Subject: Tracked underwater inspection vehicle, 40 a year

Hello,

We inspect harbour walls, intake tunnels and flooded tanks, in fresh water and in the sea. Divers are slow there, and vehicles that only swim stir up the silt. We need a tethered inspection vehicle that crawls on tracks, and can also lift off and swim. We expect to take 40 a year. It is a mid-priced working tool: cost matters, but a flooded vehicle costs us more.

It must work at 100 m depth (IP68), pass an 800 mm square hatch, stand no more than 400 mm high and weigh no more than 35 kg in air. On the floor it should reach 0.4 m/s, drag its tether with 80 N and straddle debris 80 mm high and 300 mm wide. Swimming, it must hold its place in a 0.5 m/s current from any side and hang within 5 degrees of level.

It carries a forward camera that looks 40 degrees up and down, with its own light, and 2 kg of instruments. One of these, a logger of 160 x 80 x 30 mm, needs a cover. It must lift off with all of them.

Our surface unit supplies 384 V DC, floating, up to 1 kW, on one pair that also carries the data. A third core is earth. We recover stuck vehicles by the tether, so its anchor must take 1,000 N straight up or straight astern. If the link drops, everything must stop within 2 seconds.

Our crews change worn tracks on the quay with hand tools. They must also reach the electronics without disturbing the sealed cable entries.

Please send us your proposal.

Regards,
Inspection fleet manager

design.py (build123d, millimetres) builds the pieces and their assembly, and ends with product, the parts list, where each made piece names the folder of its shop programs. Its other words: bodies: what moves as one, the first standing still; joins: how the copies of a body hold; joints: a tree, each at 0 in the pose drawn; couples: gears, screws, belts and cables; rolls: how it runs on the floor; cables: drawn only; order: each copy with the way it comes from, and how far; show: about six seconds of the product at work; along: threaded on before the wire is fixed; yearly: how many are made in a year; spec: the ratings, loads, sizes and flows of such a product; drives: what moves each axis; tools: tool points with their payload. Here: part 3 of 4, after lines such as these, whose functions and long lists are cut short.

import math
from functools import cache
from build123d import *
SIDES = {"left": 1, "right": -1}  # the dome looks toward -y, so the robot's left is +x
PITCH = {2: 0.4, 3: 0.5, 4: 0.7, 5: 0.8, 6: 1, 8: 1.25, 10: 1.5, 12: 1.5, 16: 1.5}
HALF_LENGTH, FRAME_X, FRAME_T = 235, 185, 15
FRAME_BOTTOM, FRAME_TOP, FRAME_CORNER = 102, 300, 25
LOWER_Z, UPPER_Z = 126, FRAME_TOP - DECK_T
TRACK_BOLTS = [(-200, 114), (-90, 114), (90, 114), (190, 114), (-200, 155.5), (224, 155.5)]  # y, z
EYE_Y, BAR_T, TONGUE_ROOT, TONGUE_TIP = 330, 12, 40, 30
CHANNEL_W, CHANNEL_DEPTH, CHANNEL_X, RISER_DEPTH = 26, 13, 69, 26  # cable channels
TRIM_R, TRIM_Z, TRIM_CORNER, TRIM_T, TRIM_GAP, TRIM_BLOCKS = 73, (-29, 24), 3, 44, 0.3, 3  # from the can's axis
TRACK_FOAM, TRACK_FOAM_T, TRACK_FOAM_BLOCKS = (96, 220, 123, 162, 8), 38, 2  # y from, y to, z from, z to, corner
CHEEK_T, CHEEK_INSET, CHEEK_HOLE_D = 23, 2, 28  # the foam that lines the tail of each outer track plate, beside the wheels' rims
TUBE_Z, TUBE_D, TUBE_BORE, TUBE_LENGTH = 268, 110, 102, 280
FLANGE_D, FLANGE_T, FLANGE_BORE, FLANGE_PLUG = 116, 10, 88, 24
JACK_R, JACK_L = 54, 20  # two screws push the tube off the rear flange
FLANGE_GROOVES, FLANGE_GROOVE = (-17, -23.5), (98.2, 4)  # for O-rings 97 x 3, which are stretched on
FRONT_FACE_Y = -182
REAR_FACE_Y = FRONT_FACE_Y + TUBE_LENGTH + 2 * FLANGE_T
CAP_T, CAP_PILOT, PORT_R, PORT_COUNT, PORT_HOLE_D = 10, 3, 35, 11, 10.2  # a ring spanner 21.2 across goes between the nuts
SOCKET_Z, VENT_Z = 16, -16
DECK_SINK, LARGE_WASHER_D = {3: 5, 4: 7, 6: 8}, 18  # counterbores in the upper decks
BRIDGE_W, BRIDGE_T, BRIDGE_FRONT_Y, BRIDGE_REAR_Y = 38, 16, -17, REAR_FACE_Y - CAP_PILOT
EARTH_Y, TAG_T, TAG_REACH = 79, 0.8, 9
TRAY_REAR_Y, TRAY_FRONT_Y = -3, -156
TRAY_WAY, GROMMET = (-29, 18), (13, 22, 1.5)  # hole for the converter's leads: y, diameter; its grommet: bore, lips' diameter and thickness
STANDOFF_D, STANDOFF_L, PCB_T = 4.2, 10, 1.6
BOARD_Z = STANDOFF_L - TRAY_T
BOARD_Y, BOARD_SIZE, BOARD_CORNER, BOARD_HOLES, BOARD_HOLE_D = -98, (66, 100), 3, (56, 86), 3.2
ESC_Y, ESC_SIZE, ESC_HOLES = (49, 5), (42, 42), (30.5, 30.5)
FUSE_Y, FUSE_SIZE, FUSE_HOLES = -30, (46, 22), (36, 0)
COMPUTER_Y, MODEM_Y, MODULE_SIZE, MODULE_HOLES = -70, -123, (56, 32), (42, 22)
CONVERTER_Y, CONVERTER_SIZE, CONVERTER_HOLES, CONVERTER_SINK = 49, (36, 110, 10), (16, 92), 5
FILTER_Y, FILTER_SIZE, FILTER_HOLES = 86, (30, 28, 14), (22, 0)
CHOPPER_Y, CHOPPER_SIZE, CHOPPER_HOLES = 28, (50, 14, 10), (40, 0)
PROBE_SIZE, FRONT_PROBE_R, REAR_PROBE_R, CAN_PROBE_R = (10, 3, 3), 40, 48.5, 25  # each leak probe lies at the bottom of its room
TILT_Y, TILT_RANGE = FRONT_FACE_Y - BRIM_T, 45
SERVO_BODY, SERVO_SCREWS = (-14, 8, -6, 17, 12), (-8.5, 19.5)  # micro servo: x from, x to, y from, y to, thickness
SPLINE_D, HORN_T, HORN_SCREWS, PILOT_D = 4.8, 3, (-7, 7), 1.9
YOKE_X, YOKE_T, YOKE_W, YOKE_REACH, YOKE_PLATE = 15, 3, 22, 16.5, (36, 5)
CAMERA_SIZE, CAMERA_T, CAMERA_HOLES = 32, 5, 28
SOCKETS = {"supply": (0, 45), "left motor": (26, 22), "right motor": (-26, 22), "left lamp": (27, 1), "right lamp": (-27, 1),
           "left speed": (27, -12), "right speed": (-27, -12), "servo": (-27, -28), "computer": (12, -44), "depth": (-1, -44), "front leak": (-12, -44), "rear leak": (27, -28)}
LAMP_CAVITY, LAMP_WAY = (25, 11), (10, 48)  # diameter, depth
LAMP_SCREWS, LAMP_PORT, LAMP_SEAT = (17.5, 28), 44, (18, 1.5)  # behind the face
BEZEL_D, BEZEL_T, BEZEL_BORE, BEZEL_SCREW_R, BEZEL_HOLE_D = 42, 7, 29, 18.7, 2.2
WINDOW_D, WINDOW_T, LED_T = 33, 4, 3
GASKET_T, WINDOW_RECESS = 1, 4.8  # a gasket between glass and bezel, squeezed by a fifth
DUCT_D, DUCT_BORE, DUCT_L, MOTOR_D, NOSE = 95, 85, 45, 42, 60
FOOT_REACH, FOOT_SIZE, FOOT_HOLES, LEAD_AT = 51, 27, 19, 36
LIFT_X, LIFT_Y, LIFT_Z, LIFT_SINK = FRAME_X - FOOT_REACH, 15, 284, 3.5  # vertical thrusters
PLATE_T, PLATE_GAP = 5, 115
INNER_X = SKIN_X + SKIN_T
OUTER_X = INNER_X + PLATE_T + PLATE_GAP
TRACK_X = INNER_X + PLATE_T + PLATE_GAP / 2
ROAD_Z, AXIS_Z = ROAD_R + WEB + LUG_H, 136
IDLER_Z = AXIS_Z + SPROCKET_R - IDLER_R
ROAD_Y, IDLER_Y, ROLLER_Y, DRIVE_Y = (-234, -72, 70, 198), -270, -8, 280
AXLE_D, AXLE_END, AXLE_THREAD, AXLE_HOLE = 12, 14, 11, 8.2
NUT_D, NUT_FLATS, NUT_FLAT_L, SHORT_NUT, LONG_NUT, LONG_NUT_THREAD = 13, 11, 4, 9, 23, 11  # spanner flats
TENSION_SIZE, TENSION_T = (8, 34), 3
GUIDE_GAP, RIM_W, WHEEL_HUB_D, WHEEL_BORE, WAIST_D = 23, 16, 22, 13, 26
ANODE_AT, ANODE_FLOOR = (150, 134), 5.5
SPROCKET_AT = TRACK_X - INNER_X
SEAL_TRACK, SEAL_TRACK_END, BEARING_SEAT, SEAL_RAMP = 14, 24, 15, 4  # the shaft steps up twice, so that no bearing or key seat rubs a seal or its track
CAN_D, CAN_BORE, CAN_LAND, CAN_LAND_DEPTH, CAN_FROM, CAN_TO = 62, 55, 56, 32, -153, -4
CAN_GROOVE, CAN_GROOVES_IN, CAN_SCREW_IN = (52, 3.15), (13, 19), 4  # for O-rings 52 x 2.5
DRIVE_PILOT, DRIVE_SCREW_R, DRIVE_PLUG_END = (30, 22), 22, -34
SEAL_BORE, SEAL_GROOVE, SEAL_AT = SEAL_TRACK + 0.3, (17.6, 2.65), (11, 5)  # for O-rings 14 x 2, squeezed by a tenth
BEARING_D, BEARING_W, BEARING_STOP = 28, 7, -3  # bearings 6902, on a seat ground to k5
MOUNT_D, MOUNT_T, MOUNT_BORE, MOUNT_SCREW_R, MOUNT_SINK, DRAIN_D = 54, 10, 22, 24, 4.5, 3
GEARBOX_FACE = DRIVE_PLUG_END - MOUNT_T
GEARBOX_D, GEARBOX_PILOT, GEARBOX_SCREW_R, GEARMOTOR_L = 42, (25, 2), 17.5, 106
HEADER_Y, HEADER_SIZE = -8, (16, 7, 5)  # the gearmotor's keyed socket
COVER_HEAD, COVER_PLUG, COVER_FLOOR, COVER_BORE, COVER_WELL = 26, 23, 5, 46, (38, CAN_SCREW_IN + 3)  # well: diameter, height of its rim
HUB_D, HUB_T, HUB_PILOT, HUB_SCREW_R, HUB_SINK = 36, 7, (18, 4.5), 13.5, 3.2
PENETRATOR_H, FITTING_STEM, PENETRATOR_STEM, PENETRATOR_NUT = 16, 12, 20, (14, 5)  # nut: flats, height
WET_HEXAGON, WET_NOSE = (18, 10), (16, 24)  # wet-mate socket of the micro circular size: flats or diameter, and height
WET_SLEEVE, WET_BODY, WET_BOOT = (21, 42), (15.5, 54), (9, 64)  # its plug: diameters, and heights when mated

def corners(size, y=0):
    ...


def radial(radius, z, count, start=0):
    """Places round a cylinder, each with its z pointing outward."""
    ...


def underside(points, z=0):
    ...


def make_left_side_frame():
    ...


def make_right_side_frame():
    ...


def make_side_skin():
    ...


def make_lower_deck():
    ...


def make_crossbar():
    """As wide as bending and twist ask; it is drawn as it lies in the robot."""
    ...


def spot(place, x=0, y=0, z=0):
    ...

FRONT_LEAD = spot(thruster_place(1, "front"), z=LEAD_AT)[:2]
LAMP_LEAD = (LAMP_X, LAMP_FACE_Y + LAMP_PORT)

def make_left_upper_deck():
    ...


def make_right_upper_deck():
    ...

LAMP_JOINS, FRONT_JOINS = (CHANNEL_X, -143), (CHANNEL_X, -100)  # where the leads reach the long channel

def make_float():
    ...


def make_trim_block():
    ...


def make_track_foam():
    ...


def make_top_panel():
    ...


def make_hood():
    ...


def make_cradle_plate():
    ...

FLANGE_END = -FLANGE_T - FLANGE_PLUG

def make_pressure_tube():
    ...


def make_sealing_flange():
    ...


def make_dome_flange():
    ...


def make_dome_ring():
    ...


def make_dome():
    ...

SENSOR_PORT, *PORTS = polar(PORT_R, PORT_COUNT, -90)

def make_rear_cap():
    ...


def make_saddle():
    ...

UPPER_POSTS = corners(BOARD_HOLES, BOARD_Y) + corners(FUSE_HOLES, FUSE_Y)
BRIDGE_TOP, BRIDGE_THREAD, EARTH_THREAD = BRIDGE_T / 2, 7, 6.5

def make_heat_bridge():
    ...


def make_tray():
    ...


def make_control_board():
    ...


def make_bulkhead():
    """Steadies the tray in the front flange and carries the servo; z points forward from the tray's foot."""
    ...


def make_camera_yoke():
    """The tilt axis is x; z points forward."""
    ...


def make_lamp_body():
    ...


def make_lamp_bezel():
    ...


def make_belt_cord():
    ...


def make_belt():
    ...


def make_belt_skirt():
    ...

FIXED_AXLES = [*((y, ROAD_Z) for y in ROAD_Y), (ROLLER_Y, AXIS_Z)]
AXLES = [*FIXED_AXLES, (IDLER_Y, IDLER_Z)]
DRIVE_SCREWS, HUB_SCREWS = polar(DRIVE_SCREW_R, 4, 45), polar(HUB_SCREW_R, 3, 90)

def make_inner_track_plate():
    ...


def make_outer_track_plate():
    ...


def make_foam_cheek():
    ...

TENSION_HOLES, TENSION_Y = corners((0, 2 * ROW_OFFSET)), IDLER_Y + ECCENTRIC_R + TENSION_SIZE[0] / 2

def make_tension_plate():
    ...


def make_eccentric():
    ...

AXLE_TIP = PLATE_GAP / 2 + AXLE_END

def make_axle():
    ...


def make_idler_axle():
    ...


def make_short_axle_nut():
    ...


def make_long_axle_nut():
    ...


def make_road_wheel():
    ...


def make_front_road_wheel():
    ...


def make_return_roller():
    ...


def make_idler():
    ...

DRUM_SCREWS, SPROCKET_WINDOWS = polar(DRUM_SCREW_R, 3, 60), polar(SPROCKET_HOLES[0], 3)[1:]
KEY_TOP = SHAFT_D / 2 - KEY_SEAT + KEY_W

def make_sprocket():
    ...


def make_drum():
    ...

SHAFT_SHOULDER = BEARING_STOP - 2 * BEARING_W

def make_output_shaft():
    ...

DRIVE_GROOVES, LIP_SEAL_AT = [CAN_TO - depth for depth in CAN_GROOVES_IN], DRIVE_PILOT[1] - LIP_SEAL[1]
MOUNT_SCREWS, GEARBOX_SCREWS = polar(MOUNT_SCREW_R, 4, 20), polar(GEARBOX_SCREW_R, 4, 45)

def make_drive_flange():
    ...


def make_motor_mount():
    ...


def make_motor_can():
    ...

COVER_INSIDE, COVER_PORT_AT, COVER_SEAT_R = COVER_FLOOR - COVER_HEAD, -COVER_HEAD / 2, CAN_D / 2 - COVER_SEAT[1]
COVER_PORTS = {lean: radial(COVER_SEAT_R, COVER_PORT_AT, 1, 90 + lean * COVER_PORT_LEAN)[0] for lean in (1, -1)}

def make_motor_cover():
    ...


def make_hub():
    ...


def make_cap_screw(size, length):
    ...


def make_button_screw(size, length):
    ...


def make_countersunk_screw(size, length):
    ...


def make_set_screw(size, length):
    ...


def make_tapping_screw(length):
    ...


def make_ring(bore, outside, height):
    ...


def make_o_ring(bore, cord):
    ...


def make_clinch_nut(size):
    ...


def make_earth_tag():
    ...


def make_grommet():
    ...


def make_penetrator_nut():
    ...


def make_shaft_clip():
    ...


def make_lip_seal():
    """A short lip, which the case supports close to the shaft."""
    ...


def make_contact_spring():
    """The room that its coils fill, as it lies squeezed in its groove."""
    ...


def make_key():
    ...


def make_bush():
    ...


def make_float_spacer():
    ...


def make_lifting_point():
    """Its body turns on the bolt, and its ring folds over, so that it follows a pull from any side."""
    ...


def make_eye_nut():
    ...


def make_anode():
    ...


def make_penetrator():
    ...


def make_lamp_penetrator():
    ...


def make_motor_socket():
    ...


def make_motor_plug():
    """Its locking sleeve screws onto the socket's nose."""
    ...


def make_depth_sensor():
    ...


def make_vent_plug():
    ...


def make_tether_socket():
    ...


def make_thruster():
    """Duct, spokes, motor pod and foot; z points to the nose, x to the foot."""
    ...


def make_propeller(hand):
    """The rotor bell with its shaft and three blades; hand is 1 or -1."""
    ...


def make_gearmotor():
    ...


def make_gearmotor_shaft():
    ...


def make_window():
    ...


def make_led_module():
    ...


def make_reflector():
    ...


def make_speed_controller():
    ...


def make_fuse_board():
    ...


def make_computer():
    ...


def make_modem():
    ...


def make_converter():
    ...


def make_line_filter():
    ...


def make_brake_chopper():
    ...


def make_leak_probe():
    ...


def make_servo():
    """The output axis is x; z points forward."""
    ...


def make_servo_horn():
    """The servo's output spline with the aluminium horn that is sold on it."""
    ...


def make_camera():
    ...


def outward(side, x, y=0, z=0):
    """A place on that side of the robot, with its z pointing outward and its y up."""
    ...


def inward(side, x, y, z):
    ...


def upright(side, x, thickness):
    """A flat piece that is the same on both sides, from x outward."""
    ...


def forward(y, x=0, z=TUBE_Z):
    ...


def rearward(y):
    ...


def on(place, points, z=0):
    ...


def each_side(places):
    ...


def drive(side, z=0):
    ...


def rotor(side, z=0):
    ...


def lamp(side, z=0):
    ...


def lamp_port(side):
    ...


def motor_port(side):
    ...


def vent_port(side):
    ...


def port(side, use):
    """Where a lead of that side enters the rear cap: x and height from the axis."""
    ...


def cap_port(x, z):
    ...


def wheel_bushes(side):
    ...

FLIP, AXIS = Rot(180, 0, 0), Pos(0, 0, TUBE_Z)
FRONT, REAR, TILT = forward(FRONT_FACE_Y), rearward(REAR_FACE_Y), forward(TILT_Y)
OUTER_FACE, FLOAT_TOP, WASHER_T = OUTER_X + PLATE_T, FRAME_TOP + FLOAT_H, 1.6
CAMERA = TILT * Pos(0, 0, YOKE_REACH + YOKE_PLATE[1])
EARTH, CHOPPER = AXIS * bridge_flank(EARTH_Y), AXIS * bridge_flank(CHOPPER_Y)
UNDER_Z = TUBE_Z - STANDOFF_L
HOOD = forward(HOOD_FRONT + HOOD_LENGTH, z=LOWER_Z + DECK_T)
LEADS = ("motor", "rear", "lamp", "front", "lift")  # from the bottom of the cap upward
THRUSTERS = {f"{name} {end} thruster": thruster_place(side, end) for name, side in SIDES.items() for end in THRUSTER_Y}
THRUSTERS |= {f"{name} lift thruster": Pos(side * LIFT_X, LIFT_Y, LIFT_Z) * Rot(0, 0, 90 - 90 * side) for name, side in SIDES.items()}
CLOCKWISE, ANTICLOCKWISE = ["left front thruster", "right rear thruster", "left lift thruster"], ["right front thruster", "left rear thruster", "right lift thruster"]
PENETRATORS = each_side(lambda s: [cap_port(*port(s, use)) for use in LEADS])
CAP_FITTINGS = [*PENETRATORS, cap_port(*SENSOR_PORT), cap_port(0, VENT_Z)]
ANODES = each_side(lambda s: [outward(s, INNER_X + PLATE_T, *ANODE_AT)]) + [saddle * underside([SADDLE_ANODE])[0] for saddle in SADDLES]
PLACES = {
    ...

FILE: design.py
    "Track bolt": each_side(lambda s: [inward(s, FRAME_X - WASHER_T, *p) for p in TRACK_BOLTS]),
    "Foam cheek": each_side(lambda s: [upright(s, OUTER_X - CHEEK_T, CHEEK_T)]),
    "Track foam": each_side(lambda s: [upright(s, OUTER_X - CHEEK_T - (k + 1) * TRACK_FOAM_T, TRACK_FOAM_T) for k in range(TRACK_FOAM_BLOCKS)]),
    "Anode": ANODES,
    "Anode screw": [place * Pos(0, 0, ANODE_FLOOR) for place in ANODES],
    "Axle": each_side(lambda s: [outward(s, TRACK_X, *p) for p in FIXED_AXLES]),
    "Short axle nut": each_side(lambda s: [inward(s, INNER_X, ROLLER_Y, AXIS_Z), *(outward(s, OUTER_FACE, *p) for p in AXLES)]),
    "Long axle nut": each_side(lambda s: [inward(s, INNER_X, *p) for p in AXLES if p != (ROLLER_Y, AXIS_Z)]),
    "Front road wheel": each_side(lambda s: [outward(s, TRACK_X, ROAD_Y[0], ROAD_Z)]),
    "Road wheel": each_side(lambda s: [outward(s, TRACK_X, y, ROAD_Z) for y in ROAD_Y[1:]]),
    "Return roller": each_side(lambda s: [outward(s, TRACK_X, ROLLER_Y, AXIS_Z)]),
    "Idler": each_side(lambda s: [outward(s, TRACK_X, IDLER_Y, IDLER_Z)]),
    "Wheel bush": each_side(wheel_bushes),
    "Eccentric": each_side(lambda s: [outward(s, x, IDLER_Y, IDLER_Z) for x in (INNER_X + PLATE_T, OUTER_X - TENSION_T)]),
    "Tension plate": each_side(lambda s: [outward(s, INNER_X + PLATE_T, TENSION_Y, IDLER_Z), inward(s, OUTER_X, TENSION_Y, IDLER_Z)]),
    "Tension screw": each_side(lambda s: on(inward(s, INNER_X, TENSION_Y, IDLER_Z), TENSION_HOLES) + on(outward(s, OUTER_FACE, TENSION_Y, IDLER_Z), TENSION_HOLES)),
    "Drive flange": each_side(lambda s: [drive(s)]),
    "Drive screw": each_side(lambda s: on(drive(s), DRIVE_SCREWS, PLATE_T)),
    "Shaft O-ring": each_side(lambda s: [drive(s, z) for z in SEAL_AT]),
    "Can O-ring": each_side(lambda s: [drive(s, z) for z in (*DRIVE_GROOVES, *(CAN_FROM + depth for depth in CAN_GROOVES_IN))]),
    "Lip seal": each_side(lambda s: [drive(s, LIP_SEAL_AT)]),
    "Bearing": each_side(lambda s: [drive(s, SHAFT_SHOULDER + k * BEARING_W) for k in range(2)]),
    "Mount screw": each_side(lambda s: [drive(s) * p for p in underside(MOUNT_SCREWS, GEARBOX_FACE)]),
    "Gearbox screw": each_side(lambda s: on(drive(s), GEARBOX_SCREWS, DRIVE_PLUG_END - MOUNT_SINK)),
    "Gearmotor": each_side(lambda s: [drive(s, GEARBOX_FACE)]),
    "Gearmotor shaft": each_side(lambda s: [rotor(s, GEARBOX_FACE)]),
    "Motor can": each_side(lambda s: [drive(s, CAN_FROM)]),
    "Trim block": each_side(lambda s: [upright(s, INNER_X + (CAN_FROM + CAN_TO) / 2 + (k - TRIM_BLOCKS / 2) * TRIM_T, TRIM_T) * Pos(DRIVE_Y, AXIS_Z) for k in range(TRIM_BLOCKS)]),
    "Can screw": each_side(lambda s: [drive(s) * p for z in (CAN_TO - CAN_SCREW_IN, CAN_FROM + CAN_SCREW_IN) for p in radial(CAN_D / 2, z, 3, 90)]),
    "Output shaft": each_side(lambda s: [rotor(s)]),
    "Shaft clip": each_side(lambda s: [rotor(s, BEARING_STOP)]),
    "Sprocket": each_side(lambda s: [rotor(s, SPROCKET_AT)]),
    "Sprocket screw": each_side(lambda s: [rotor(s) * p for p in radial(KEY_TOP + 10, SPROCKET_AT, 1)]),
    "Drum": each_side(lambda s: [rotor(s, SPROCKET_AT + GUIDE_GAP / 2), rotor(s, SPROCKET_AT - GUIDE_GAP / 2) * FLIP]),
    "Hub": each_side(lambda s: [outward(s, OUTER_FACE, DRIVE_Y, AXIS_Z)]),
}
PLACES |= {f"{name} screw": [washer * Pos(0, 0, WASHER_T) for washer in PLACES[f"{name} washer"]] for name in ("Saddle", "Bar")}
PLACES["Drum screw"] = [place for drum in PLACES["Drum"] for place in on(drum, DRUM_SCREWS, RIM_W)]
PLACES["Hub screw"] = [place for hub in PLACES["Hub"] for place in on(hub, HUB_SCREWS, HUB_T - HUB_SINK)]
PLACES["Hub bush"] = [hub * Pos(0, 0, HUB_T) for hub in PLACES["Hub"]]


def copies(piece, places):
    return [place * piece for place in places]


if __name__ == "__main__":
    assembly = Compound(children=[
        Pos(0, 0, LOWER_Z) * make_lower_deck(),  # Lower deck-1
        outward(1, FRAME_X) * make_left_side_frame(),  # Left side frame-1
        outward(-1, FRAME_X) * make_right_side_frame(),  # Right side frame-1
        Pos(0, 0, UPPER_Z) * make_left_upper_deck(),  # Left upper deck-1
        Pos(0, 0, UPPER_Z) * make_right_upper_deck(),  # Right upper deck-1
        *copies(make_side_skin(), PLACES["Side skin"]),  # Side skin
        *copies(make_cap_screw(5, 30), PLACES["Deck screw"]),  # Deck screw
        *copies(make_button_screw(5, 40), PLACES["Skin screw"]),  # Skin screw

        *copies(make_button_screw(5, 12), PLACES["Post screw"]),  # Post screw
        *copies(make_cradle_plate(), PLACES["Cradle plate"]),  # Cradle plate
        HOOD * make_hood(),  # Hood-1
        *copies(make_button_screw(3, 8), PLACES["Hood screw"]),  # Hood screw
        *copies(make_cap_screw(4, 30), PLACES["Cradle screw"]),  # Cradle screw
        Pos(0, 0, LOWER_Z) * make_crossbar(),  # Crossbar-1
        *copies(make_ring(6.4, LARGE_WASHER_D, WASHER_T), PLACES["Bar washer"]),  # Bar washer
        *copies(make_cap_screw(6, 20), PLACES["Bar screw"]),  # Bar screw
        Pos(0, EYE_Y, LOWER_Z + BAR_T) * make_lifting_point(),  # Tether eye-1
        Pos(0, EYE_Y, LOWER_Z) * FLIP * make_eye_nut(),  # Eye nut-1
        Pos(0, 0, FRAME_TOP) * make_float(),  # Float-1
        *copies(make_float_spacer(), PLACES["Float spacer"]),  # Float spacer
        Pos(0, 0, FLOAT_TOP) * make_top_panel(),  # Top panel-1
        *copies(make_countersunk_screw(3, 10), PLACES["Panel screw"]),  # Panel screw
        rearward(FRONT_FACE_Y + FLANGE_T) * make_pressure_tube(),  # Pressure tube-1
        FRONT * make_dome_flange(),  # Dome flange-1
        REAR * make_sealing_flange(),  # Sealing flange-1
        *copies(make_o_ring(FLANGE_GROOVE[0], 3), PLACES["Tube O-ring"]),  # Tube O-ring
        *copies(make_contact_spring(), PLACES["Contact spring"]),  # Contact spring
        *copies(make_o_ring(92, 2), PLACES["Face O-ring"]),  # Face O-ring
        FRONT * make_dome(),  # Dome-1
        FRONT * make_dome_ring(),  # Dome ring-1
        REAR * make_rear_cap(),  # Rear cap-1
        *copies(make_cap_screw(3, 16), PLACES["Ring screw"]),  # Ring screw
        *copies(make_cap_screw(3, 16), PLACES["Cap screw"]),  # Cap screw
        *copies(make_set_screw(3, JACK_L), PLACES["Jack screw"]),  # Jack screw
        *copies(make_cap_screw(3, 25), PLACES["Front ear screw"]),  # Front ear screw
        *copies(make_cap_screw(3, 16), PLACES["Rear ear screw"]),  # Rear ear screw
        *copies(make_saddle(), PLACES["Saddle"]),  # Saddle
        *copies(make_ring(6.4, LARGE_WASHER_D, WASHER_T), PLACES["Saddle washer"]),  # Saddle washer
        *copies(make_cap_screw(6, 25), PLACES["Saddle screw"]),  # Saddle screw
        *copies(make_penetrator(), PLACES["Penetrator"]),  # Penetrator
        *copies(make_penetrator_nut(), PLACES["Penetrator nut"]),  # Penetrator nut
        *copies(make_lamp_penetrator(), PLACES["Lamp penetrator"]),  # Lamp penetrator
        *copies(make_motor_socket(), PLACES["Motor socket"]),  # Motor socket
        *copies(make_motor_plug(), PLACES["Motor socket"]),  # Motor plug
        *copies(make_o_ring(10, 1.5), PLACES["Port O-ring"]),  # Port O-ring
        cap_port(*SENSOR_PORT) * make_depth_sensor(),  # Depth sensor-1
        *copies(make_vent_plug(), PLACES["Vent plug"]),  # Vent plug
        cap_port(0, SOCKET_Z) * make_tether_socket(),  # Tether socket-1
        cap_port(0, SOCKET_Z) * Pos(0, 0, 0.6) * make_o_ring(12, 1.5),  # Socket O-ring-1
        AXIS * make_heat_bridge(),  # Heat bridge-1
        *copies(make_cap_screw(4, 12), PLACES["Bridge screw"]),  # Bridge screw
        EARTH * make_earth_tag(),  # Earth tag-1
        EARTH * Pos(0, 0, TAG_T) * make_cap_screw(4, 6),  # Earth screw-1
        AXIS * make_tray(),  # Tray-1
        AXIS * Pos(0, TRAY_WAY[0]) * make_grommet(),  # Grommet-1
        *copies(make_ring(3, STANDOFF_D, STANDOFF_L), PLACES["Standoff"]),  # Standoff
        *copies(make_cap_screw(3, 6), PLACES["Board screw"]),  # Board screw
        *copies(make_clinch_nut(3), PLACES["Tray nut"]),  # Tray nut
        *copies(make_cap_screw(4, 10), PLACES["Tray screw"]),  # Tray screw
        AXIS * Pos(0, CONVERTER_Y, -BRIDGE_TOP) * make_converter(),  # Converter-1
        *copies(make_cap_screw(3, 16), PLACES["Converter screw"]),  # Converter screw
        AXIS * Pos(0, FILTER_Y, BRIDGE_TOP) * make_line_filter(),  # Line filter-1
        *copies(make_cap_screw(3, 20), PLACES["Filter screw"]),  # Filter screw
        CHOPPER * make_brake_chopper(),  # Brake chopper-1
        *copies(make_cap_screw(3, 16), PLACES["Chopper screw"]),  # Chopper screw
        AXIS * Pos(0, BOARD_Y, BOARD_Z) * make_control_board(),  # Control board-1
        *copies(make_speed_controller(), PLACES["Speed controller"]),  # Speed controller
        *copies(make_cap_screw(3, 6), PLACES["Controller screw"]),  # Controller screw
        AXIS * Pos(0, FUSE_Y, BOARD_Z) * make_fuse_board(),  # Fuse board-1
        Pos(0, COMPUTER_Y, UNDER_Z) * FLIP * make_computer(),  # Computer-1
        Pos(0, MODEM_Y, UNDER_Z) * FLIP * make_modem(),  # Modem-1
        forward(TRAY_FRONT_Y) * make_bulkhead(),  # Bulkhead-1
        *copies(make_cap_screw(3, 10), PLACES["Bulkhead screw"]),  # Bulkhead screw
        *copies(make_leak_probe(), PLACES["Leak probe"]),  # Leak probe
        TILT * make_servo(),  # Servo-1
        TILT * make_servo_horn(),  # Servo horn-1
        *copies(make_tapping_screw(6.5), PLACES["Servo screw"]),  # Servo screw
        TILT * make_camera_yoke(),  # Camera yoke-1
        *copies(make_cap_screw(2, 6), PLACES["Yoke screw"]),  # Yoke screw
        CAMERA * make_camera(),  # Camera-1
        *copies(make_tapping_screw(9.5), PLACES["Camera screw"]),  # Camera screw
        *copies(make_lamp_body(), PLACES["Lamp body"]),  # Lamp body
        *copies(make_lamp_bezel(), PLACES["Lamp body"]),  # Lamp bezel
        *copies(make_window(), PLACES["Lamp body"]),  # Lamp window
        *copies(make_ring(BEZEL_BORE, WINDOW_D, GASKET_T), PLACES["Lamp gasket"]),  # Lamp gasket
        *copies(make_o_ring(28, 1.5), PLACES["Lamp O-ring"]),  # Lamp O-ring
        *copies(make_led_module(), PLACES["LED module"]),  # LED module
        *copies(make_reflector(), PLACES["Reflector"]),  # Reflector
        *copies(make_cap_screw(2, 10), PLACES["Bezel screw"]),  # Bezel screw
        *copies(make_cap_screw(4, 20), PLACES["Lamp screw"]),  # Lamp screw
        *copies(make_thruster(), [THRUSTERS[name] for name in CLOCKWISE]),  # Clockwise thruster
        *copies(make_propeller(1), [THRUSTERS[name] for name in CLOCKWISE]),  # Clockwise propeller
        *copies(make_thruster(), [THRUSTERS[name] for name in ANTICLOCKWISE]),  # Anticlockwise thruster
        *copies(make_propeller(-1), [THRUSTERS[name] for name in ANTICLOCKWISE]),  # Anticlockwise propeller
        *copies(make_cap_screw(3, 20), PLACES["Thruster screw"]),  # Thruster screw
        *copies(make_cap_screw(3, 16), PLACES["Lift screw"]),  # Lift screw
        *copies(make_belt(), PLACES["Belt"]),  # Belt
        *copies(make_belt_cord(), PLACES["Belt"]),  # Belt cord
        *copies(make_belt_skirt(), PLACES["Belt skirt"]),  # Belt skirt
        *copies(make_inner_track_plate(), PLACES["Inner track plate"]),  # Inner track plate
        *copies(make_outer_track_plate(), PLACES["Outer track plate"]),  # Outer track plate
        *copies(make_foam_cheek(), PLACES["Foam cheek"]),  # Foam cheek
        *copies(make_track_foam(), PLACES["Track foam"]),  # Track foam
        *copies(make_clinch_nut(6), PLACES["Track nut"]),  # Track nut
        *copies(make_ring(6.4, LARGE_WASHER_D, WASHER_T), PLACES["Track washer"]),  # Track washer
        *copies(make_cap_screw(6, 30), PLACES["Track bolt"]),  # Track bolt
        *copies(make_anode(), PLACES["Anode"]),  # Anode
        *copies(make_cap_screw(4, 10), PLACES["Anode screw"]),  # Anode screw
        *copies(make_axle(), PLACES["Axle"]),  # Axle
        *copies(make_idler_axle(), PLACES["Idler"]),  # Idler axle
        *copies(make_short_axle_nut(), PLACES["Short axle nut"]),  # Short axle nut
        *copies(make_long_axle_nut(), PLACES["Long axle nut"]),  # Long axle nut
        *copies(make_front_road_wheel(), PLACES["Front road wheel"]),  # Front road wheel
        *copies(make_road_wheel(), PLACES["Road wheel"]),  # Road wheel
        *copies(make_return_roller(), PLACES["Return roller"]),  # Return roller
        *copies(make_idler(), PLACES["Idler"]),  # Idler
        *copies(make_bush(), PLACES["Wheel bush"]),  # Wheel bush
        *copies(make_eccentric(), PLACES["Eccentric"]),  # Eccentric
        *copies(make_tension_plate(), PLACES["Tension plate"]),  # Tension plate
        *copies(make_button_screw(3, 8), PLACES["Tension screw"]),  # Tension screw
        *copies(make_drive_flange(), PLACES["Drive flange"]),  # Drive flange
        *copies(make_cap_screw(4, 12), PLACES["Drive screw"]),  # Drive screw
        *copies(make_o_ring(SEAL_TRACK, 2), PLACES["Shaft O-ring"]),  # Shaft O-ring
        *copies(make_lip_seal(), PLACES["Lip seal"]),  # Lip seal
        *copies(make_o_ring(52, 2.5), PLACES["Can O-ring"]),  # Can O-ring
        *copies(make_ring(19.7, BEARING_D, BEARING_W), PLACES["Bearing"]),  # Bearing outer ring
        *copies(make_ring(BEARING_SEAT, 19.2, BEARING_W), PLACES["Bearing"]),  # Bearing inner ring
        *copies(make_motor_mount(), PLACES["Drive flange"]),  # Motor mount
        *copies(make_cap_screw(3, 16), PLACES["Mount screw"]),  # Mount screw
        *copies(make_gearmotor(), PLACES["Gearmotor"]),  # Gearmotor
        *copies(make_gearmotor_shaft(), PLACES["Gearmotor shaft"]),  # Gearmotor shaft
        *copies(make_cap_screw(4, 12), PLACES["Gearbox screw"]),  # Gearbox screw
        *copies(make_motor_can(), PLACES["Motor can"]),  # Motor can
        *copies(make_trim_block(), PLACES["Trim block"]),  # Trim block
        *copies(make_motor_cover(), PLACES["Motor can"]),  # Motor cover
        *copies(make_button_screw(3, 8), PLACES["Can screw"]),  # Can screw
        *copies(make_output_shaft(), PLACES["Output shaft"]),  # Output shaft
        *copies(make_shaft_clip(), PLACES["Shaft clip"]),  # Shaft clip
        *copies(make_key(), PLACES["Sprocket"]),  # Key
        *copies(make_sprocket(), PLACES["Sprocket"]),  # Sprocket
        *copies(make_set_screw(5, 10), PLACES["Sprocket screw"]),  # Sprocket screw
        *copies(make_drum(), PLACES["Drum"]),  # Drum
        *copies(make_cap_screw(5, 25), PLACES["Drum screw"]),  # Drum screw
        *copies(make_hub(), PLACES["Hub"]),  # Hub
        *copies(make_bush(), PLACES["Hub bush"]),  # Hub bush
        *copies(make_cap_screw(3, 8), PLACES["Hub screw"]),  # Hub screw
    ])


# Names of copies
def every(piece):
    return [f"{piece}-{k + 1}" for k in range(len(PLACES[piece]))]


def of(side, piece, count=None):
    """The copies of a piece on one side; the left ones come first."""
    count = count or (len(PLACES[piece]) // 2 if piece in PLACES else 1)
    return [f"{piece}-{k + 1 + count * (side < 0)}" for k in range(count)]


def one(side, piece):
    return of(side, piece)[0]


def port_rings(side):
    """The O-rings under the fittings of that side's lamp and motor cover."""
    return every("Port O-ring")[len(CAP_FITTINGS) + 3 * (side < 0):][:3]


def can_probe(side):
    return f"Leak probe-{3 + (side < 0)}"


def way(place, x=0, y=0, z=0):
    return [round(b - a, 4) for a, b in zip(spot(place), spot(place, x, y, z))]


def thruster_copies(name):
    hand, names = ("Clockwise", CLOCKWISE) if name in CLOCKWISE else ("Anticlockwise", ANTICLOCKWISE)
    return [f"{hand} {part}-{names.index(name) + 1}" for part in ("thruster", "propeller")]


def wheels(side):
    """Each free wheel of a side: its name, axle, and the wheel with its two bushes."""
    names = [*(f"road wheel {k + 1}" for k in range(len(ROAD_Y))), "return roller", "idler"]
    bodies, bushes = [copy for piece in ("Front road wheel", "Road wheel", "Return roller", "Idler") for copy in of(side, piece)], of(side, "Wheel bush")
    return [(f"{'left' if side > 0 else 'right'} {name}", AXLES[k], [bodies[k], *bushes[2 * k:2 * k + 2]]) for k, name in enumerate(names)]


# Order of assembly
# Screws in dry metal threads go in with a threadlocker that is safe for polycarbonate, and O-rings with silicone grease; neither is listed
# Screws in wet aluminium go in with a paste that keeps the water out of their threads and seats. Each housing and motor can is tried under vacuum at its vent plug before it dives.
# Each wet lead is potted in its penetrator on the bench, and those of lamps and front thrusters are passed through the decks' holes. The penetrators then go into the bare cap,
#   one after the other round the ring: an open spanner holds each from its free side, and a ring spanner, slipped over its cores, draws the nut tight. Only then do the cores get their plug.
# Service: a track unit with its drive comes off by six bolts and its wet plug, a belt by the outer plate, and a skin lifts out for the vertical thruster's screws.
# With the front ear screws out, the two jack screws push the tube off its rear seals; it then pulls forward with the dome, and the tray stays with all its leads.
LEFT, RIGHT, AHEAD, ASTERN, ABOVE, BELOW = [1, 0, 0], [-1, 0, 0], [0, -1, 0], [0, 1, 0], [0, 0, 1], [0, 0, -1]


def put(names, source=None, travel=40):
    names = [names] if isinstance(names, str) else names
    return {"put": names, "from": source, "travel": travel} if source else {"put": names}


def group(name, *steps):
    return {"group": name, "steps": list(steps)}


def stretched(names):
    """Rubber rings are stretched over a rim, or folded into a bore, until they drop into place."""
    return {"put": names, "in_place": "opened"}


def track_steps(name, side):
    out, within, keyed = [side, 0, 0], [-side, 0, 0], way(rotor(side), x=1)
    can_screws = [put(screw, way(PLACES["Can screw"][int(screw.split("-")[1]) - 1], z=1), 15) for screw in of(side, "Can screw")]
    socket, vent = way(motor_port(side), z=1), way(vent_port(side), z=1)
    anode = 1 + (side < 0)
    plates, screws, eccentrics = (of(side, piece) for piece in ("Tension plate", "Tension screw", "Eccentric"))
    return [
        group(f"{name} shaft", put(one(side, "Output shaft")),
              *(put(list(rings), out, 180) for rings in zip(of(side, "Bearing inner ring", 2), of(side, "Bearing outer ring", 2))),
              put(one(side, "Shaft clip"), way(rotor(side), x=-1), 25)),
        group(f"{name} motor", put(one(side, "Motor mount")), put([one(side, "Gearmotor"), one(side, "Gearmotor shaft")], within), put(of(side, "Gearbox screw"), out),
              put(f"@{name} shaft", out), put(can_probe(side), within, 10)),
        group(f"{name} cover", put(one(side, "Motor cover")), stretched(of(side, "Can O-ring")[2:]),
              put(port_rings(side)[1], socket, 10), put(one(side, "Motor socket"), socket, 20), put(port_rings(side)[2], vent, 10), put(f"Vent plug-{2 + (side < 0)}", vent, 20)),
        group(f"{name} can", put(one(side, "Motor can")), *(put(block, out, 170) for block in of(side, "Trim block"))),
        group(f"{name} drive", put(one(side, "Drive flange")), stretched(of(side, "Shaft O-ring")), stretched(of(side, "Can O-ring")[:2]), put(one(side, "Lip seal"), out, 15),
              put(f"@{name} motor", within, 200), put(of(side, "Mount screw"), within, 130), put(f"@{name} can", within, 170), *can_screws[:3],
              put(f"@{name} cover", within), *can_screws[3:]),
        group(f"{name} sprocket", put(one(side, "Sprocket")), put(of(side, "Drum")[0], out), put(of(side, "Drum screw")[:3], out),
              put(of(side, "Drum")[1], within), put(of(side, "Drum screw")[3:], within)),
        *(group(wheel, put(parts[0]), put(parts[1], out, 20), put(parts[2], within, 20)) for wheel, _, parts in wheels(side)),
        group(f"{name} hub", put(one(side, "Hub")), put(one(side, "Hub bush"), out, 20)),
        group(f"{name} belt", put(one(side, "Belt cord")), {"put": of(side, "Belt"), "in_place": "poured"},  # cured onto its cord
              put(of(side, "Belt skirt")[0], within, 10), put(of(side, "Belt skirt")[1], out, 10)),
        group(f"{name} idler axle", put(one(side, "Idler axle")), put(eccentrics[0], within, 25)),
        group(f"{name} outer plate", put(one(side, "Outer track plate")), put(plates[1], within, 10), put(screws[2:], out, 15),
              *(put(block, within, 10) for block in of(side, "Foam cheek") + of(side, "Track foam"))),
        group(f"{name} track", put(one(side, "Inner track plate")), put(of(side, "Track nut"), out, 10), put(f"Anode-{anode}", out, 10), put(f"Anode screw-{anode}", out, 20),
              put(f"@{name} drive", within, 150), put(of(side, "Drive screw"), out, 20), put(one(side, "Key"), keyed, 15),
              put(f"@{name} sprocket", out, 130), put(one(side, "Sprocket screw"), keyed, 50),
              put(of(side, "Axle"), out, 20), put(f"@{name} idler axle", out, 20),
              put(of(side, "Long axle nut") + of(side, "Short axle nut")[:1], within, 20),
              put([f"@{wheel}" for wheel, _, _ in wheels(side)], out, 140),  # their rims overlap, so they slide on together
              put(eccentrics[1], out, 25),
              {"put": [f"@{name} belt"], "in_place": "wound"},  # the endless belt slips on from the side while the idler stands at the back of its slot
              {"put": plates[:1], "path": [[0, 41, 0], [side * 130, 0, 0]]}, put(screws[:2], within, 15),
              put(f"@{name} outer plate", out, 120), put(of(side, "Short axle nut")[1:], out, 20), put(f"@{name} hub", out, 30), put(of(side, "Hub screw"), out, 20)),
    ]


def lamp_steps(name, side):
    return group(f"{name} lamp", put(one(side, "Lamp body")), put(port_rings(side)[0], ABOVE, 10), put(one(side, "Lamp penetrator"), ABOVE, 20),
                 *(put(one(side, piece), AHEAD, 20) for piece in ("LED module", "Reflector", "Lamp O-ring", "Lamp window", "Lamp gasket", "Lamp bezel")), put(of(side, "Bezel screw"), AHEAD, 20))


def penetrator_steps(number):
    return put(f"Port O-ring-{number}", ASTERN, 10), put(f"Penetrator-{number}", ASTERN, 25), put(f"Penetrator nut-{number}", AHEAD, 20)


UPPER_COUNT = len(UPPER_POSTS)
ROUND_THE_RING = [*range(1, len(LEADS) + 1), *range(len(PENETRATORS), len(LEADS), -1)]
ORDER = [
    *(step for name, side in SIDES.items() for step in track_steps(name, side)),
    *(lamp_steps(name, side) for name, side in SIDES.items()),
    group("cap", put("Rear cap-1"), *(step for number in ROUND_THE_RING for step in penetrator_steps(number)),
          put(every("Port O-ring")[len(PENETRATORS):len(CAP_FITTINGS)] + ["Socket O-ring-1"], ASTERN, 10), put("Tether socket-1", ASTERN, 20),
          put(["Depth sensor-1", "Vent plug-1"], ASTERN, 20)),
    group("tray", put("Tray-1"), put(every("Standoff")[:UPPER_COUNT], BELOW, 15), put(every("Standoff")[UPPER_COUNT:], ABOVE, 15), put(every("Tray nut"), ASTERN, 10),
          stretched(["Grommet-1"]), put(["Control board-1", "Fuse board-1"], ABOVE), put(every("Board screw")[:UPPER_COUNT], ABOVE, 30),
          put(["Computer-1", "Modem-1"], BELOW), put(every("Board screw")[UPPER_COUNT:], BELOW, 30),
          put("Bulkhead-1", AHEAD, 20), put(every("Bulkhead screw"), AHEAD), put("Leak probe-1", BELOW, 20),
          put(["Servo-1", "Servo horn-1"], LEFT, 60), put(every("Servo screw"), LEFT, 20), put("Camera yoke-1", LEFT, 50), put(every("Yoke screw"), LEFT, 15),
          put("Camera-1", AHEAD, 20), put(every("Camera screw"), AHEAD, 20)),
    group("electronics", put("Heat bridge-1"), put("@cap", ASTERN, 20), put(every("Bridge screw"), AHEAD, 20), put("Earth tag-1", LEFT, 10), put("Earth screw-1", LEFT, 15),
          put("Brake chopper-1", LEFT, 20), put(every("Chopper screw"), LEFT, 25), put("Converter-1", BELOW), put(every("Converter screw"), ABOVE, 25),
          put(["Line filter-1", *every("Speed controller")], ABOVE), put(every("Filter screw") + every("Controller screw"), ABOVE, 30),
          put("@tray", AHEAD, 20), put(every("Tray screw"), BELOW, 20)),
    group("front flange", put("Dome flange-1"), stretched(every("Tube O-ring")[:2]), stretched(["Contact spring-1"]), put("Face O-ring-1", AHEAD, 10)),
    group("rear flange", put("Sealing flange-1"), stretched(every("Tube O-ring")[2:]), stretched(["Contact spring-2"]), put("Face O-ring-2", ASTERN, 10), put("Leak probe-2", AHEAD, 10)),
    group("front saddle", put("Saddle-1"), put("Anode-3", ASTERN, 10), put("Anode screw-3", ASTERN, 20)),
    group("rear saddle", put("Saddle-2"), put("Anode-4", AHEAD, 10), put("Anode screw-4", AHEAD, 20)),
    group("core", put("@electronics"), put("@rear flange", AHEAD, 360), put(every("Cap screw"), ASTERN, 25), put("@rear saddle", BELOW, 80), put(every("Rear ear screw"), ASTERN, 25)),
    group("tube", put("Pressure tube-1"), put("@front flange", AHEAD), put("Dome-1", AHEAD, 60), put("Dome ring-1", AHEAD, 60), put(every("Ring screw"), AHEAD, 25)),
    group("upper works", put("Left upper deck-1"), put("@core", BELOW, 80), put("@front saddle", BELOW, 80), put(of(1, "Saddle washer"), ABOVE, 20), put(of(1, "Saddle screw"), ABOVE),
          put("Right upper deck-1", ABOVE), put(of(-1, "Saddle washer"), ABOVE, 20), put(of(-1, "Saddle screw"), ABOVE),
          *(put(f"@{name} lamp", BELOW) for name in SIDES), put(every("Lamp screw"), ABOVE),
          *(put(thruster_copies(name), BELOW, 80) for name in THRUSTERS if "lift" not in name), put(every("Thruster screw"), ABOVE), put(every("Float spacer"), ABOVE, 20)),
    put("Lower deck-1"), put(every("Cradle plate"), ABOVE, 20), put(every("Cradle screw"), BELOW), put("Hood-1", ABOVE, 70),
    *(put(screw, way(place, z=1), 15) for screw, place in zip(every("Hood screw"), PLACES["Hood screw"])),
    put("Crossbar-1", BELOW), put("Left side frame-1", LEFT), put(of(1, "Deck screw"), LEFT), put("Right side frame-1", RIGHT), put(of(-1, "Deck screw"), RIGHT),
    *(put(of(side, piece), [side, 0, 0], 30) for side in SIDES.values() for piece in ("Bar washer", "Bar screw")),
    put("Tether eye-1", ABOVE), put("Eye nut-1", BELOW, 20), put("@upper works", ABOVE, 130),
    *(step for name, side in SIDES.items() for step in (put(thruster_copies(f"{name} lift thruster"), ABOVE, 110), put(of(side, "Lift screw"), [side, 0, 0], 25))),
    *(step for name, side in SIDES.items() for step in (put(one(side, "Side skin"), [side, 0, 0]), put(of(side, "Skin screw") + of(side, "Post screw"), [side, 0, 0], 50))),
    put("@tube", AHEAD, 330), put(every("Front ear screw"), AHEAD, 30), put(every("Jack screw"), ASTERN, 35),
    *(step for name, side in SIDES.items() for step in (put(f"@{name} track", [side, 0, 0], 220), put(of(side, "Track washer"), [-side, 0, 0], 15), put(of(side, "Track bolt"), [-side, 0, 0], 35))),
    *(put(one(side, "Motor plug"), way(motor_port(side), z=1), 20) for side in SIDES.values()),
    put("Float-1", ABOVE, 70), put("Top panel-1", ABOVE, 20), put(every("Panel screw"), ABOVE, 20),
]


# Cables
RUN_Z, CAP_INSIDE = FRAME_TOP + 8, BRIDGE_REAR_Y + 1
JACKET_END, LAMP_JACKET_END = REAR_FACE_Y + CAP_T - PENETRATOR_STEM + 2, 2 - FITTING_STEM  # a jacket ends inside its penetrator, and the cores run on
BOARD_TOP, ESC_TOP = BOARD_Z + PCB_T, BRIDGE_TOP + 7
PAIR = {1: "red plastic", -1: "black plastic"}
TWO_CORES, THREE_CORES = [*PAIR.values()], [*PAIR.values(), "white plastic"]


def cable(diameter, points, finish="black rubber"):
    """A cable along straight runs, bent at each corner to a little over three diameters."""
    points = [Vector(p) for p in points]
    runs = [(b - a).normalized() for a, b in zip(points, points[1:])]
    through = [(points[0], runs[0])]
    for corner, come, go in zip(points[1:], runs, runs[1:]):
        half, radius = math.radians(come.get_angle(go)) / 2, 3.15 * diameter
        lead = radius * math.tan(half)
        if (corner - come * lead - through[-1][0]).length > 1:
            through.append((corner - come * lead, come))
        if half > 0.4:
            through.append((corner + (go - come).normalized() * radius * (1 / math.cos(half) - 1), (come + go).normalized()))
        through.append((corner + go * lead, go))
    if (points[-1] - through[-1][0]).length < 1:
        through.pop()
    through.append((points[-1], runs[-1]))
    return {"d": diameter, "finish": finish, "through": [["frame", [round(v, 2) for v in p], [round(v, 3) for v in t]] for p, t in through]}


def bundle(diameter, points, colours):
    """Single cores that run side by side."""
    points = [Vector(p) for p in points]
    ends = {0: (points[1] - points[0]).normalized(), len(points) - 1: (points[-1] - points[-2]).normalized()}
    shifts = [Vector(1, 1, 1) - ends[k] * ends[k].dot(Vector(1, 1, 1)) if k in ends else Vector(1, 1, 1) for k in range(len(points))]
    return [cable(diameter, [tuple(p + shift * 0.75 * diameter * (n - (len(colours) - 1) / 2)) for p, shift in zip(points, shifts)], colour) for n, colour in enumerate(colours)]


def wet_leads(name, side):
    def lead(diameter, use, points, descent):
        x, z = port(1, use)
        tail = [(x, y, height or TUBE_Z + z) for y, height in descent] + [(x, JACKET_END, TUBE_Z + z)]
        return cable(diameter, [(side * x, y, z) for x, y, z in points + tail])

    boss = {end: spot(THRUSTERS[f"left {end} thruster"], MOTOR_D / 2 + 2, 0, LEAD_AT) for end in ("front", "rear", "lift")}
    under_deck, (lift_x, _, lift_z) = boss["rear"][2] + 19.5, boss["lift"]
    boot, arch = spot(motor_port(1), z=WET_BOOT[1]), spot(motor_port(1), z=WET_BOOT[1] + 38)
    return [
        lead(4, "lamp", [spot(lamp_port(1), z=LAMP_JACKET_END), (*LAMP_LEAD, RUN_Z), (CHANNEL_X - 7, LAMP_JOINS[1], RUN_Z), (CHANNEL_X - 7, 205, RUN_Z)], [(205, RUN_Z), (184, RUN_Z), (154, 0)]),
        lead(6, "front", [boss["front"], (*FRONT_LEAD, RUN_Z), (*FRONT_JOINS, RUN_Z), (CHANNEL_X, 212, RUN_Z)], [(212, RUN_Z), (184, RUN_Z), (152, 0)]),
        lead(6, "lift", [boss["lift"], (lift_x + 19, LIFT_Y, lift_z), (lift_x + 19, 42, lift_z), (140, 78, lift_z), (110, 108, RUN_Z), (CHANNEL_X + 8, 141, RUN_Z), (CHANNEL_X + 8, 220, RUN_Z)],
             [(220, RUN_Z), (184, RUN_Z), (152, 0)]),
        lead(6, "rear", [boss["rear"], (*boss["rear"][:2], under_deck)], [(boss["rear"][1], under_deck), (177, under_deck), (152, 0)]),
        lead(6, "motor", [boot, arch], [(178, 0)]),  # the arch is slack for pulling the plug
        *(cable(1.5, [spot(lamp_port(side), x, 0, LAMP_JACKET_END), spot(lamp(side, -LAMP_PORT), x), spot(lamp(side, -LAMP_CAVITY[1]), x)], finish) for x, finish in PAIR.items()),
    ]


def can_leads(side):
    """From the wet socket: a loop to the gearmotor's header, long enough to plug it with the cover out, and the probe's pair, which lies along the encoder."""
    header, ports = GEARBOX_FACE - GEARMOTOR_L - HEADER_SIZE[2], CAN_FROM + COVER_PORT_AT
    rim, in_well = CAN_FROM + COVER_WELL[1], COVER_WELL[0] / 2 - 1
    x, y, _ = spot(COVER_PORTS[1], z=-FITTING_STEM)
    motor = [(x, y, ports), (x / 3, y / 3, ports), (11, 1, ports - 3), (8, -12, ports - 3), (-8, -12, ports - 3), (-12, 0, ports), (0, HEADER_Y + 6, ports + 1), (0, HEADER_Y, ports + 5), (0, HEADER_Y, header)]
    probe = [(0, -CAN_PROBE_R, GEARBOX_FACE - PROBE_SIZE[2]), (0, -CAN_PROBE_R + 1, header + 50), (0, -GEARBOX_D / 2, header + 30), (0, -GEARBOX_D / 2, rim + 4),
             (0, -in_well, rim), (0, -in_well, header + 2), (-10, -10, header - 3), (x / 2 - 3, y / 2, ports + 3), (x - 2, y - 1, ports + 2)]
    motor, probe = ([spot(drive(side), side * x, y, z) for x, y, z in points] for points in (motor, probe))
    return bundle(1.5, motor, THREE_CORES) + bundle(1, probe, TWO_CORES)


def wire(diameter, points, finish="red plastic"):
    """A cable inside the housing; heights are from its axis."""
    return cable(diameter, [(x, y, TUBE_Z + z) for x, y, z in points], finish)


def cores(diameter, points, colours):
    return bundle(diameter, [(x, y, TUBE_Z + z) for x, y, z in points], colours)


def plugged(socket, height, beside=0):
    x, y = SOCKETS[socket]
    return [(x + beside, BOARD_Y + y, height), (x + beside, BOARD_Y + y, BOARD_TOP)]


def dry_leads(name, side):
    def entry(use, straight_to):
        x, z = port(side, use)
        return [(x, JACKET_END, z), (x, straight_to, z)]

    y = ESC_Y[side < 0]
    return [
        *cores(1.8, [*entry("lift", y), (port(side, "lift")[0], y, ESC_TOP)], THREE_CORES),
        *cores(1.8, [*entry("front", y + 5), (side * 16, y + 5, ESC_TOP)], THREE_CORES),
        *cores(1.8, [*entry("rear", 100), (side * 31, 70, 12), (side * 31, y - 4, 12), (side * 20, y - 4, 12)], THREE_CORES),
        *cores(1.3, [*entry("lamp", 103), (side * 34, 84, 22), (side * 34, -80, 22), *plugged(f"{name} lamp", 22)], TWO_CORES),
        *cores(1.8, [*entry("motor", 10), (side * 29, FUSE_Y, -24), (side * 29, FUSE_Y, 24), *plugged(f"{name} motor", 24)], THREE_CORES),
        *cores(1, [(side * 13, y - 8, ESC_TOP), (side * 13, y - 8, 31), (side * 20, y - 30, 31), (side * 20, -80, 31), *plugged(f"{name} speed", 29)], THREE_CORES[1:]),
    ]


def camera_lead():
    lead = wire(2.5, [(-17, COMPUTER_Y, -15), (-31, COMPUTER_Y, -15), (-31, -137, -15), (-29, -153, -3), (-29, -164, -3)], "white plastic")
    end = spot(CAMERA, -CAMERA_SIZE / 2 - 1, 0, CAMERA_T / 2)
    lead["through"] += [["camera", [end[0] - 10, end[1] + 10, end[2]], AHEAD], ["camera", list(end), LEFT]]
    return lead


CONVERTER_FRONT, CONVERTER_Z = CONVERTER_Y - CONVERTER_SIZE[1] / 2, -BRIDGE_TOP - CONVERTER_SIZE[2] / 2
FILTER_BACK, FILTER_SIDE = FILTER_Y + FILTER_SIZE[1] / 2, -FILTER_SIZE[0] / 2
FUSE_FRONT, FUSE_BACK = FUSE_Y - FUSE_SIZE[1] / 2, FUSE_Y + FUSE_SIZE[1] / 2

CABLES = [
    *(lead for name, side in SIDES.items() for lead in wet_leads(name, side) + can_leads(side) + dry_leads(name, side)),
    *(wire(2.2, [(2.5 * k, CAP_INSIDE, SOCKET_Z - 1), (2.5 * k, FILTER_BACK, SOCKET_Z - 1)], finish) for k, finish in PAIR.items()),
    *(wire(2.2, [(FILTER_SIDE, 78 + 2 * k, 15), (-25.5, 78 + 2 * k, 15), (-25.5, 78 + 2 * k, CONVERTER_Z), (-CONVERTER_SIZE[0] / 2, 78 + 2 * k, CONVERTER_Z)], finish) for k, finish in PAIR.items()),
    wire(2, [(0, CAP_INSIDE, SOCKET_Z + 3.5), (0, 103, SOCKET_Z + 3.5), (23, 103, 12), (BRIDGE_W / 2 + TAG_T, EARTH_Y, TAG_REACH)], "green and yellow plastic"),
    *cores(1.4, [(FILTER_SIDE, 94, 12), (-23, 94, 12), (-23, 94, -22), (-6, 80, -22), (-6, 40, -30), (-6, MODEM_Y, -30), (-6, MODEM_Y, -22)], ["blue plastic", "white plastic"]),
    *(wire(4.5, [(3 * k, CONVERTER_FRONT, CONVERTER_Z), (3 * k, TRAY_WAY[0], CONVERTER_Z), (3 * k, TRAY_WAY[0], BOARD_Z)], finish) for k, finish in PAIR.items()),
    *(wire(4.5, [(3 * k, FUSE_BACK, 24), (3 * k, 30, 24), (3 * k, ESC_Y[0] - 5, ESC_TOP)], finish) for k, finish in PAIR.items()),
    *(wire(4.5, [(3 * k, FUSE_BACK, 12.5), (3 * k, ESC_Y[1] - 11, 12.5)], finish) for k, finish in PAIR.items()),
    *(wire(3, [(25, 15 + 2 * k, CHOPPER_SIZE[1] / 2), (25, 15 + 2 * k, 21 + 2 * k), (11, FUSE_BACK, 21 + 2 * k)], finish) for k, finish in PAIR.items()),
    *(wire(3, [(2.5 * k, FUSE_FRONT, 24), *plugged("supply", 24, 2.5 * k)], finish) for k, finish in PAIR.items()),
    *cores(1.2, [(10, MODEM_Y + 15, -15), (10, COMPUTER_Y - 15, -15)], THREE_CORES),
    *cores(1.2, [(17, COMPUTER_Y, -15), (31, COMPUTER_Y, -15), (31, -151, -15), (31, -151, 24), *plugged("computer", 24)], THREE_CORES),
    *cores(1, [(0, CAP_INSIDE, SENSOR_PORT[1]), (0, 100, SENSOR_PORT[1]), (9, -110, -34), (22, -135, -28), (22, -151, -28), (22, -151, 27), *plugged("depth", 27)], THREE_CORES),
    *cores(1, [(-PROBE_SIZE[0] / 2, TRAY_FRONT_Y + 1.5, -FRONT_PROBE_R), (-20, -151, -35), (-20, -151, 20), *plugged("front leak", 20)], TWO_CORES),
    *cores(1, [(0, REAR_FACE_Y + FLANGE_END - PROBE_SIZE[2], -REAR_PROBE_R), (0, 70, -REAR_PROBE_R + 1), (24, -20, -38), (38, -126, -24), (38, -126, 20), *plugged("rear leak", 20)], TWO_CORES),
    *(wire(1, [(SERVO_BODY[0], TILT_Y + 13 - k, 3), (k * 1.1 - 24, TILT_Y + 13 - k, 3), (k * 1.1 - 24, -151, 3), (k * 1.1 - 24, -151, 22), *plugged("servo", 22, k * 1.1)], finish)
      for k, finish in (*PAIR.items(), (0, "orange plastic"))),
    camera_lead(),
]


# Pieces
def made(name, material, finish, **more):
    return {name: {"folder": name.lower().replace(" ", "_"), "material": material, "finish": finish, **more}}


def bought(names, article, finish=None, material=None, **more):
    words = {"bought": article, "finish": finish, "material": material, **more}
    return {name: {key: value for key, value in words.items() if value is not None} for name in names.split(", ")}


def fastener(names, article, finish="stainless steel"):
    return bought(names, article, finish, STAINLESS)


def o_ring(names, size):
    return bought(names, f"ORING {size}", "black rubber", "rubber FKM")


def thread(male, size, start, end):
    return {"male": male, "d": size, "pitch": PITCH[size], "from": list(start), "to": list(end)}


def stem(size, length=FITTING_STEM):
    return [thread(True, size, (0, 0, 0), (0, 0, -length))]


ALUMINIUM, SHEET, STAINLESS = "aluminium 6061-T6", "aluminium 5052-H32", "stainless steel 316"
BLACK, GREY, DARK_SCREW = "#202022 anodised", "#707074 plastic", "blackened steel"
RED, DARK_GREY = "#c8281a anodised", "#4a4a4e anodised"
THRUSTER = "underwater thruster 24 V 260 W 5.3 kgf, brushless, 95 mm duct, "
GEARMOTOR = "DC motor 24 V 60 W with 53:1 gearhead and Hall encoder, 42 mm, 81 rpm, keyed shaft"
SERVO = "micro servo 5 V 0.35 N m, metal gears, with aluminium horn"
AXLE_THREADS = [thread(True, 8, (0, 0, end * AXLE_TIP), (0, 0, end * (AXLE_TIP - AXLE_THREAD))) for end in (1, -1)]
FOOT_THREADS = [thread(False, 3, (FOOT_REACH, y, z), (FOOT_REACH - 6.5, y, z)) for y, z in corners((FOOT_HOLES, FOOT_HOLES))]
PIECES = {
    **made("Lower deck", "HDPE", GREY), **made("Left upper deck", "HDPE", GREY), **made("Right upper deck", "HDPE", GREY),
    **made("Left side frame", "HDPE", GREY), **made("Right side frame", "HDPE", GREY),
    **made("Side skin", "phenolic laminate", "#202022 plastic"), **made("Crossbar", ALUMINIUM, BLACK),
    **made("Cradle plate", "acetal (POM)", "#202022 plastic"), **made("Hood", SHEET, BLACK),
    **made("Float", "foam", "#d9873f paint"),  # rigid closed-cell PVC foam of 130 kg/m3 for 100 m
    **made("Trim block", "foam", "#202022 paint"), **made("Track foam", "foam", "#202022 paint"), **made("Foam cheek", "foam", "#202022 paint"),
    **made("Top panel", "ASA", "#202022 plastic"),
    **made("Pressure tube", ALUMINIUM, BLACK), **made("Sealing flange", ALUMINIUM, BLACK), **made("Dome flange", ALUMINIUM, BLACK),
    **made("Rear cap", ALUMINIUM, BLACK), **made("Saddle", ALUMINIUM, BLACK),
    **made("Dome ring", ALUMINIUM, RED), **made("Dome", "acrylic", "clear"),
    **made("Heat bridge", "aluminium 6063-T6", "aluminium"), **made("Tray", SHEET, "aluminium"), **made("Control board", "FR4", "green"), **made("Bulkhead", "PETG", "#8c8c8e plastic"), **made("Camera yoke", "PETG", "#8c8c8e plastic"),
    **made("Lamp body", ALUMINIUM, BLACK), **made("Lamp bezel", ALUMINIUM, "#26342c anodised"),
    # The belt is cured in its running shape. Its web is so thin that the cured bends hold the sprocket back by 0.7 N m at most, and give that back further on.
    **made("Belt", "rubber NR", "#303032 rubber"), **made("Belt skirt", "rubber NR", "#303032 rubber"),
    **made("Inner track plate", ALUMINIUM, BLACK), **made("Outer track plate", ALUMINIUM, BLACK), **made("Tension plate", STAINLESS, "stainless steel"),
    **made("Axle", STAINLESS, "stainless steel", threads=AXLE_THREADS), **made("Idler axle", STAINLESS, "stainless steel", threads=AXLE_THREADS), **made("Eccentric", STAINLESS, "stainless steel"),
    **made("Short axle nut", STAINLESS, "stainless steel", threads=[thread(False, 8, (0, 0, 0), (0, 0, SHORT_NUT))]),
    **made("Long axle nut", STAINLESS, "stainless steel", threads=[thread(False, 8, (0, 0, 0), (0, 0, LONG_NUT_THREAD))]),
    **made("Front road wheel", "HDPE", "black plastic"), **made("Road wheel", "HDPE", "black plastic"), **made("Return roller", "HDPE", "black plastic"),
    **made("Idler", "HDPE", "black plastic"), **made("Drum", "HDPE", "black plastic"),
    **made("Sprocket", ALUMINIUM, BLACK), **made("Output shaft", STAINLESS, "stainless steel"), **made("Hub", ALUMINIUM, "aluminium"),
    **made("Drive flange", ALUMINIUM, DARK_GREY), **made("Motor mount", ALUMINIUM, "aluminium"), **made("Motor can", ALUMINIUM, DARK_GREY), **made("Motor cover", ALUMINIUM, DARK_GREY),
    **bought("Clockwise thruster", THRUSTER + "clockwise", "#18181a plastic", "PC", grams=290, threads=FOOT_THREADS),
    **bought("Clockwise propeller", THRUSTER + "clockwise", "#1d5f82 plastic", "PC", grams=120),
    **bought("Anticlockwise thruster", THRUSTER + "anticlockwise", "#18181a plastic", "PC", grams=290, threads=FOOT_THREADS),
    **bought("Anticlockwise propeller", THRUSTER + "anticlockwise", "#1d5f82 plastic", "PC", grams=120),
    **bought("Gearmotor", GEARMOTOR, "zinc steel", grams=560, threads=[thread(False, 4, (x, y, 0), (x, y, -8)) for x, y in GEARBOX_SCREWS]),
    **bought("Gearmotor shaft", GEARMOTOR, "steel", grams=20),
    **bought("Servo", SERVO, "black plastic", grams=13),
    **bought("Servo horn", SERVO, "aluminium", grams=2, threads=[thread(False, 2, (YOKE_X, y, 0), (YOKE_X - HORN_T, y, 0)) for y in HORN_SCREWS]),
    **bought("Camera", "USB camera module 1080p 5 V 1 W, 28 mm hole square", "dark grey plastic", grams=18),
    **bought("Converter", "isolated regulated converter 384 V to 24 V 1000 W with input fuse", "aluminium", grams=140, threads=[thread(False, 3, (x, y, 0), (x, y, -7)) for x, y in corners(CONVERTER_HOLES)]),
    **bought("Line filter", "power-line filter 450 V 4 A, series chokes with a fused and isolated modem tap", "black plastic", grams=22),
    **bought("Brake chopper", "brake chopper for a 24 V rail, clamps at 26.5 V into its own 1.5 ohm resistor", "aluminium", grams=18),
    **bought("Fuse board", "fused distribution board 24 V, 2 x 40 A and 2 x 20 A", "black plastic", grams=25),
    **bought("Speed controller", "4-in-1 brushless speed controller 35 V 4 x 30 A, reversible, on an aluminium heat spreader", "blue plastic", grams=22),
    **bought("Computer", "single-board computer 5 V 3 W with gyro, Ethernet and USB", "green plastic", grams=16),
    **bought("Modem", "power-line Ethernet modem 5 V 2 W", "green plastic", grams=22),
    **bought("Leak probe", "leak probe, self-adhesive sponge tip", "white plastic", grams=1),
    **bought("Depth sensor", "depth and temperature sensor 30 bar 5 V, M10", RED, ALUMINIUM, grams=8, threads=stem(10)),
    **bought("Vent plug", "vent and vacuum test plug M10", BLACK, ALUMINIUM, grams=8, threads=stem(10)),
    **bought("Penetrator", "potted cable penetrator M10 x 20 for 4 to 6 mm cable", RED, ALUMINIUM, grams=7, threads=stem(10, PENETRATOR_STEM)),
    **bought("Penetrator nut", "penetrator nut M10, 14 across flats", BLACK, ALUMINIUM, grams=1.3, threads=[thread(False, 10, (0, 0, 0), (0, 0, PENETRATOR_NUT[1]))]),
    **bought("Lamp penetrator", "potted cable penetrator M10 x 12 for 4 to 6 mm cable", RED, ALUMINIUM, grams=6, threads=stem(10)),
    **bought("Motor socket", "wet-mate bulkhead socket, micro circular, 8 pins, 60 V, power pins 10 A, M10 stem", BLACK, ALUMINIUM, grams=22,
             threads=[*stem(10), thread(True, WET_NOSE[0], (0, 0, WET_NOSE[1]), (0, 0, WET_HEXAGON[1]))]),
    **bought("Motor plug", "wet-mate plug, micro circular, 8 pins, 60 V, power pins 10 A, with locking sleeve", "black rubber", "acetal (POM)", grams=24,
             threads=[thread(False, WET_NOSE[0], (0, 0, WET_HEXAGON[1]), (0, 0, WET_NOSE[1] + 1))]),
    **bought("Tether socket", "wet-mate bulkhead socket, 3 pins, 600 V 10 A, M12 x 1.5", "black rubber", STAINLESS, grams=40, threads=stem(12)),
    **bought("LED module", "LED module 24 V 12 W 1100 lm with driver and thermal cut-back", "#d8d84a plastic", grams=5),
    **bought("Reflector", "LED reflector 25 x 8, 120 degrees", "chrome", "PC", grams=2),
    **bought("Lamp window", "toughened glass window 33 x 4", "clear", "glass", grams=8.5),
    **bought("Wheel bush, Hub bush", "flanged polymer bush 12 x 14 x 12 for use under water", "dark grey plastic", "acetal (POM)", grams=0.9),
    **bought("Bearing outer ring, Bearing inner ring", "BEARING 6902"),
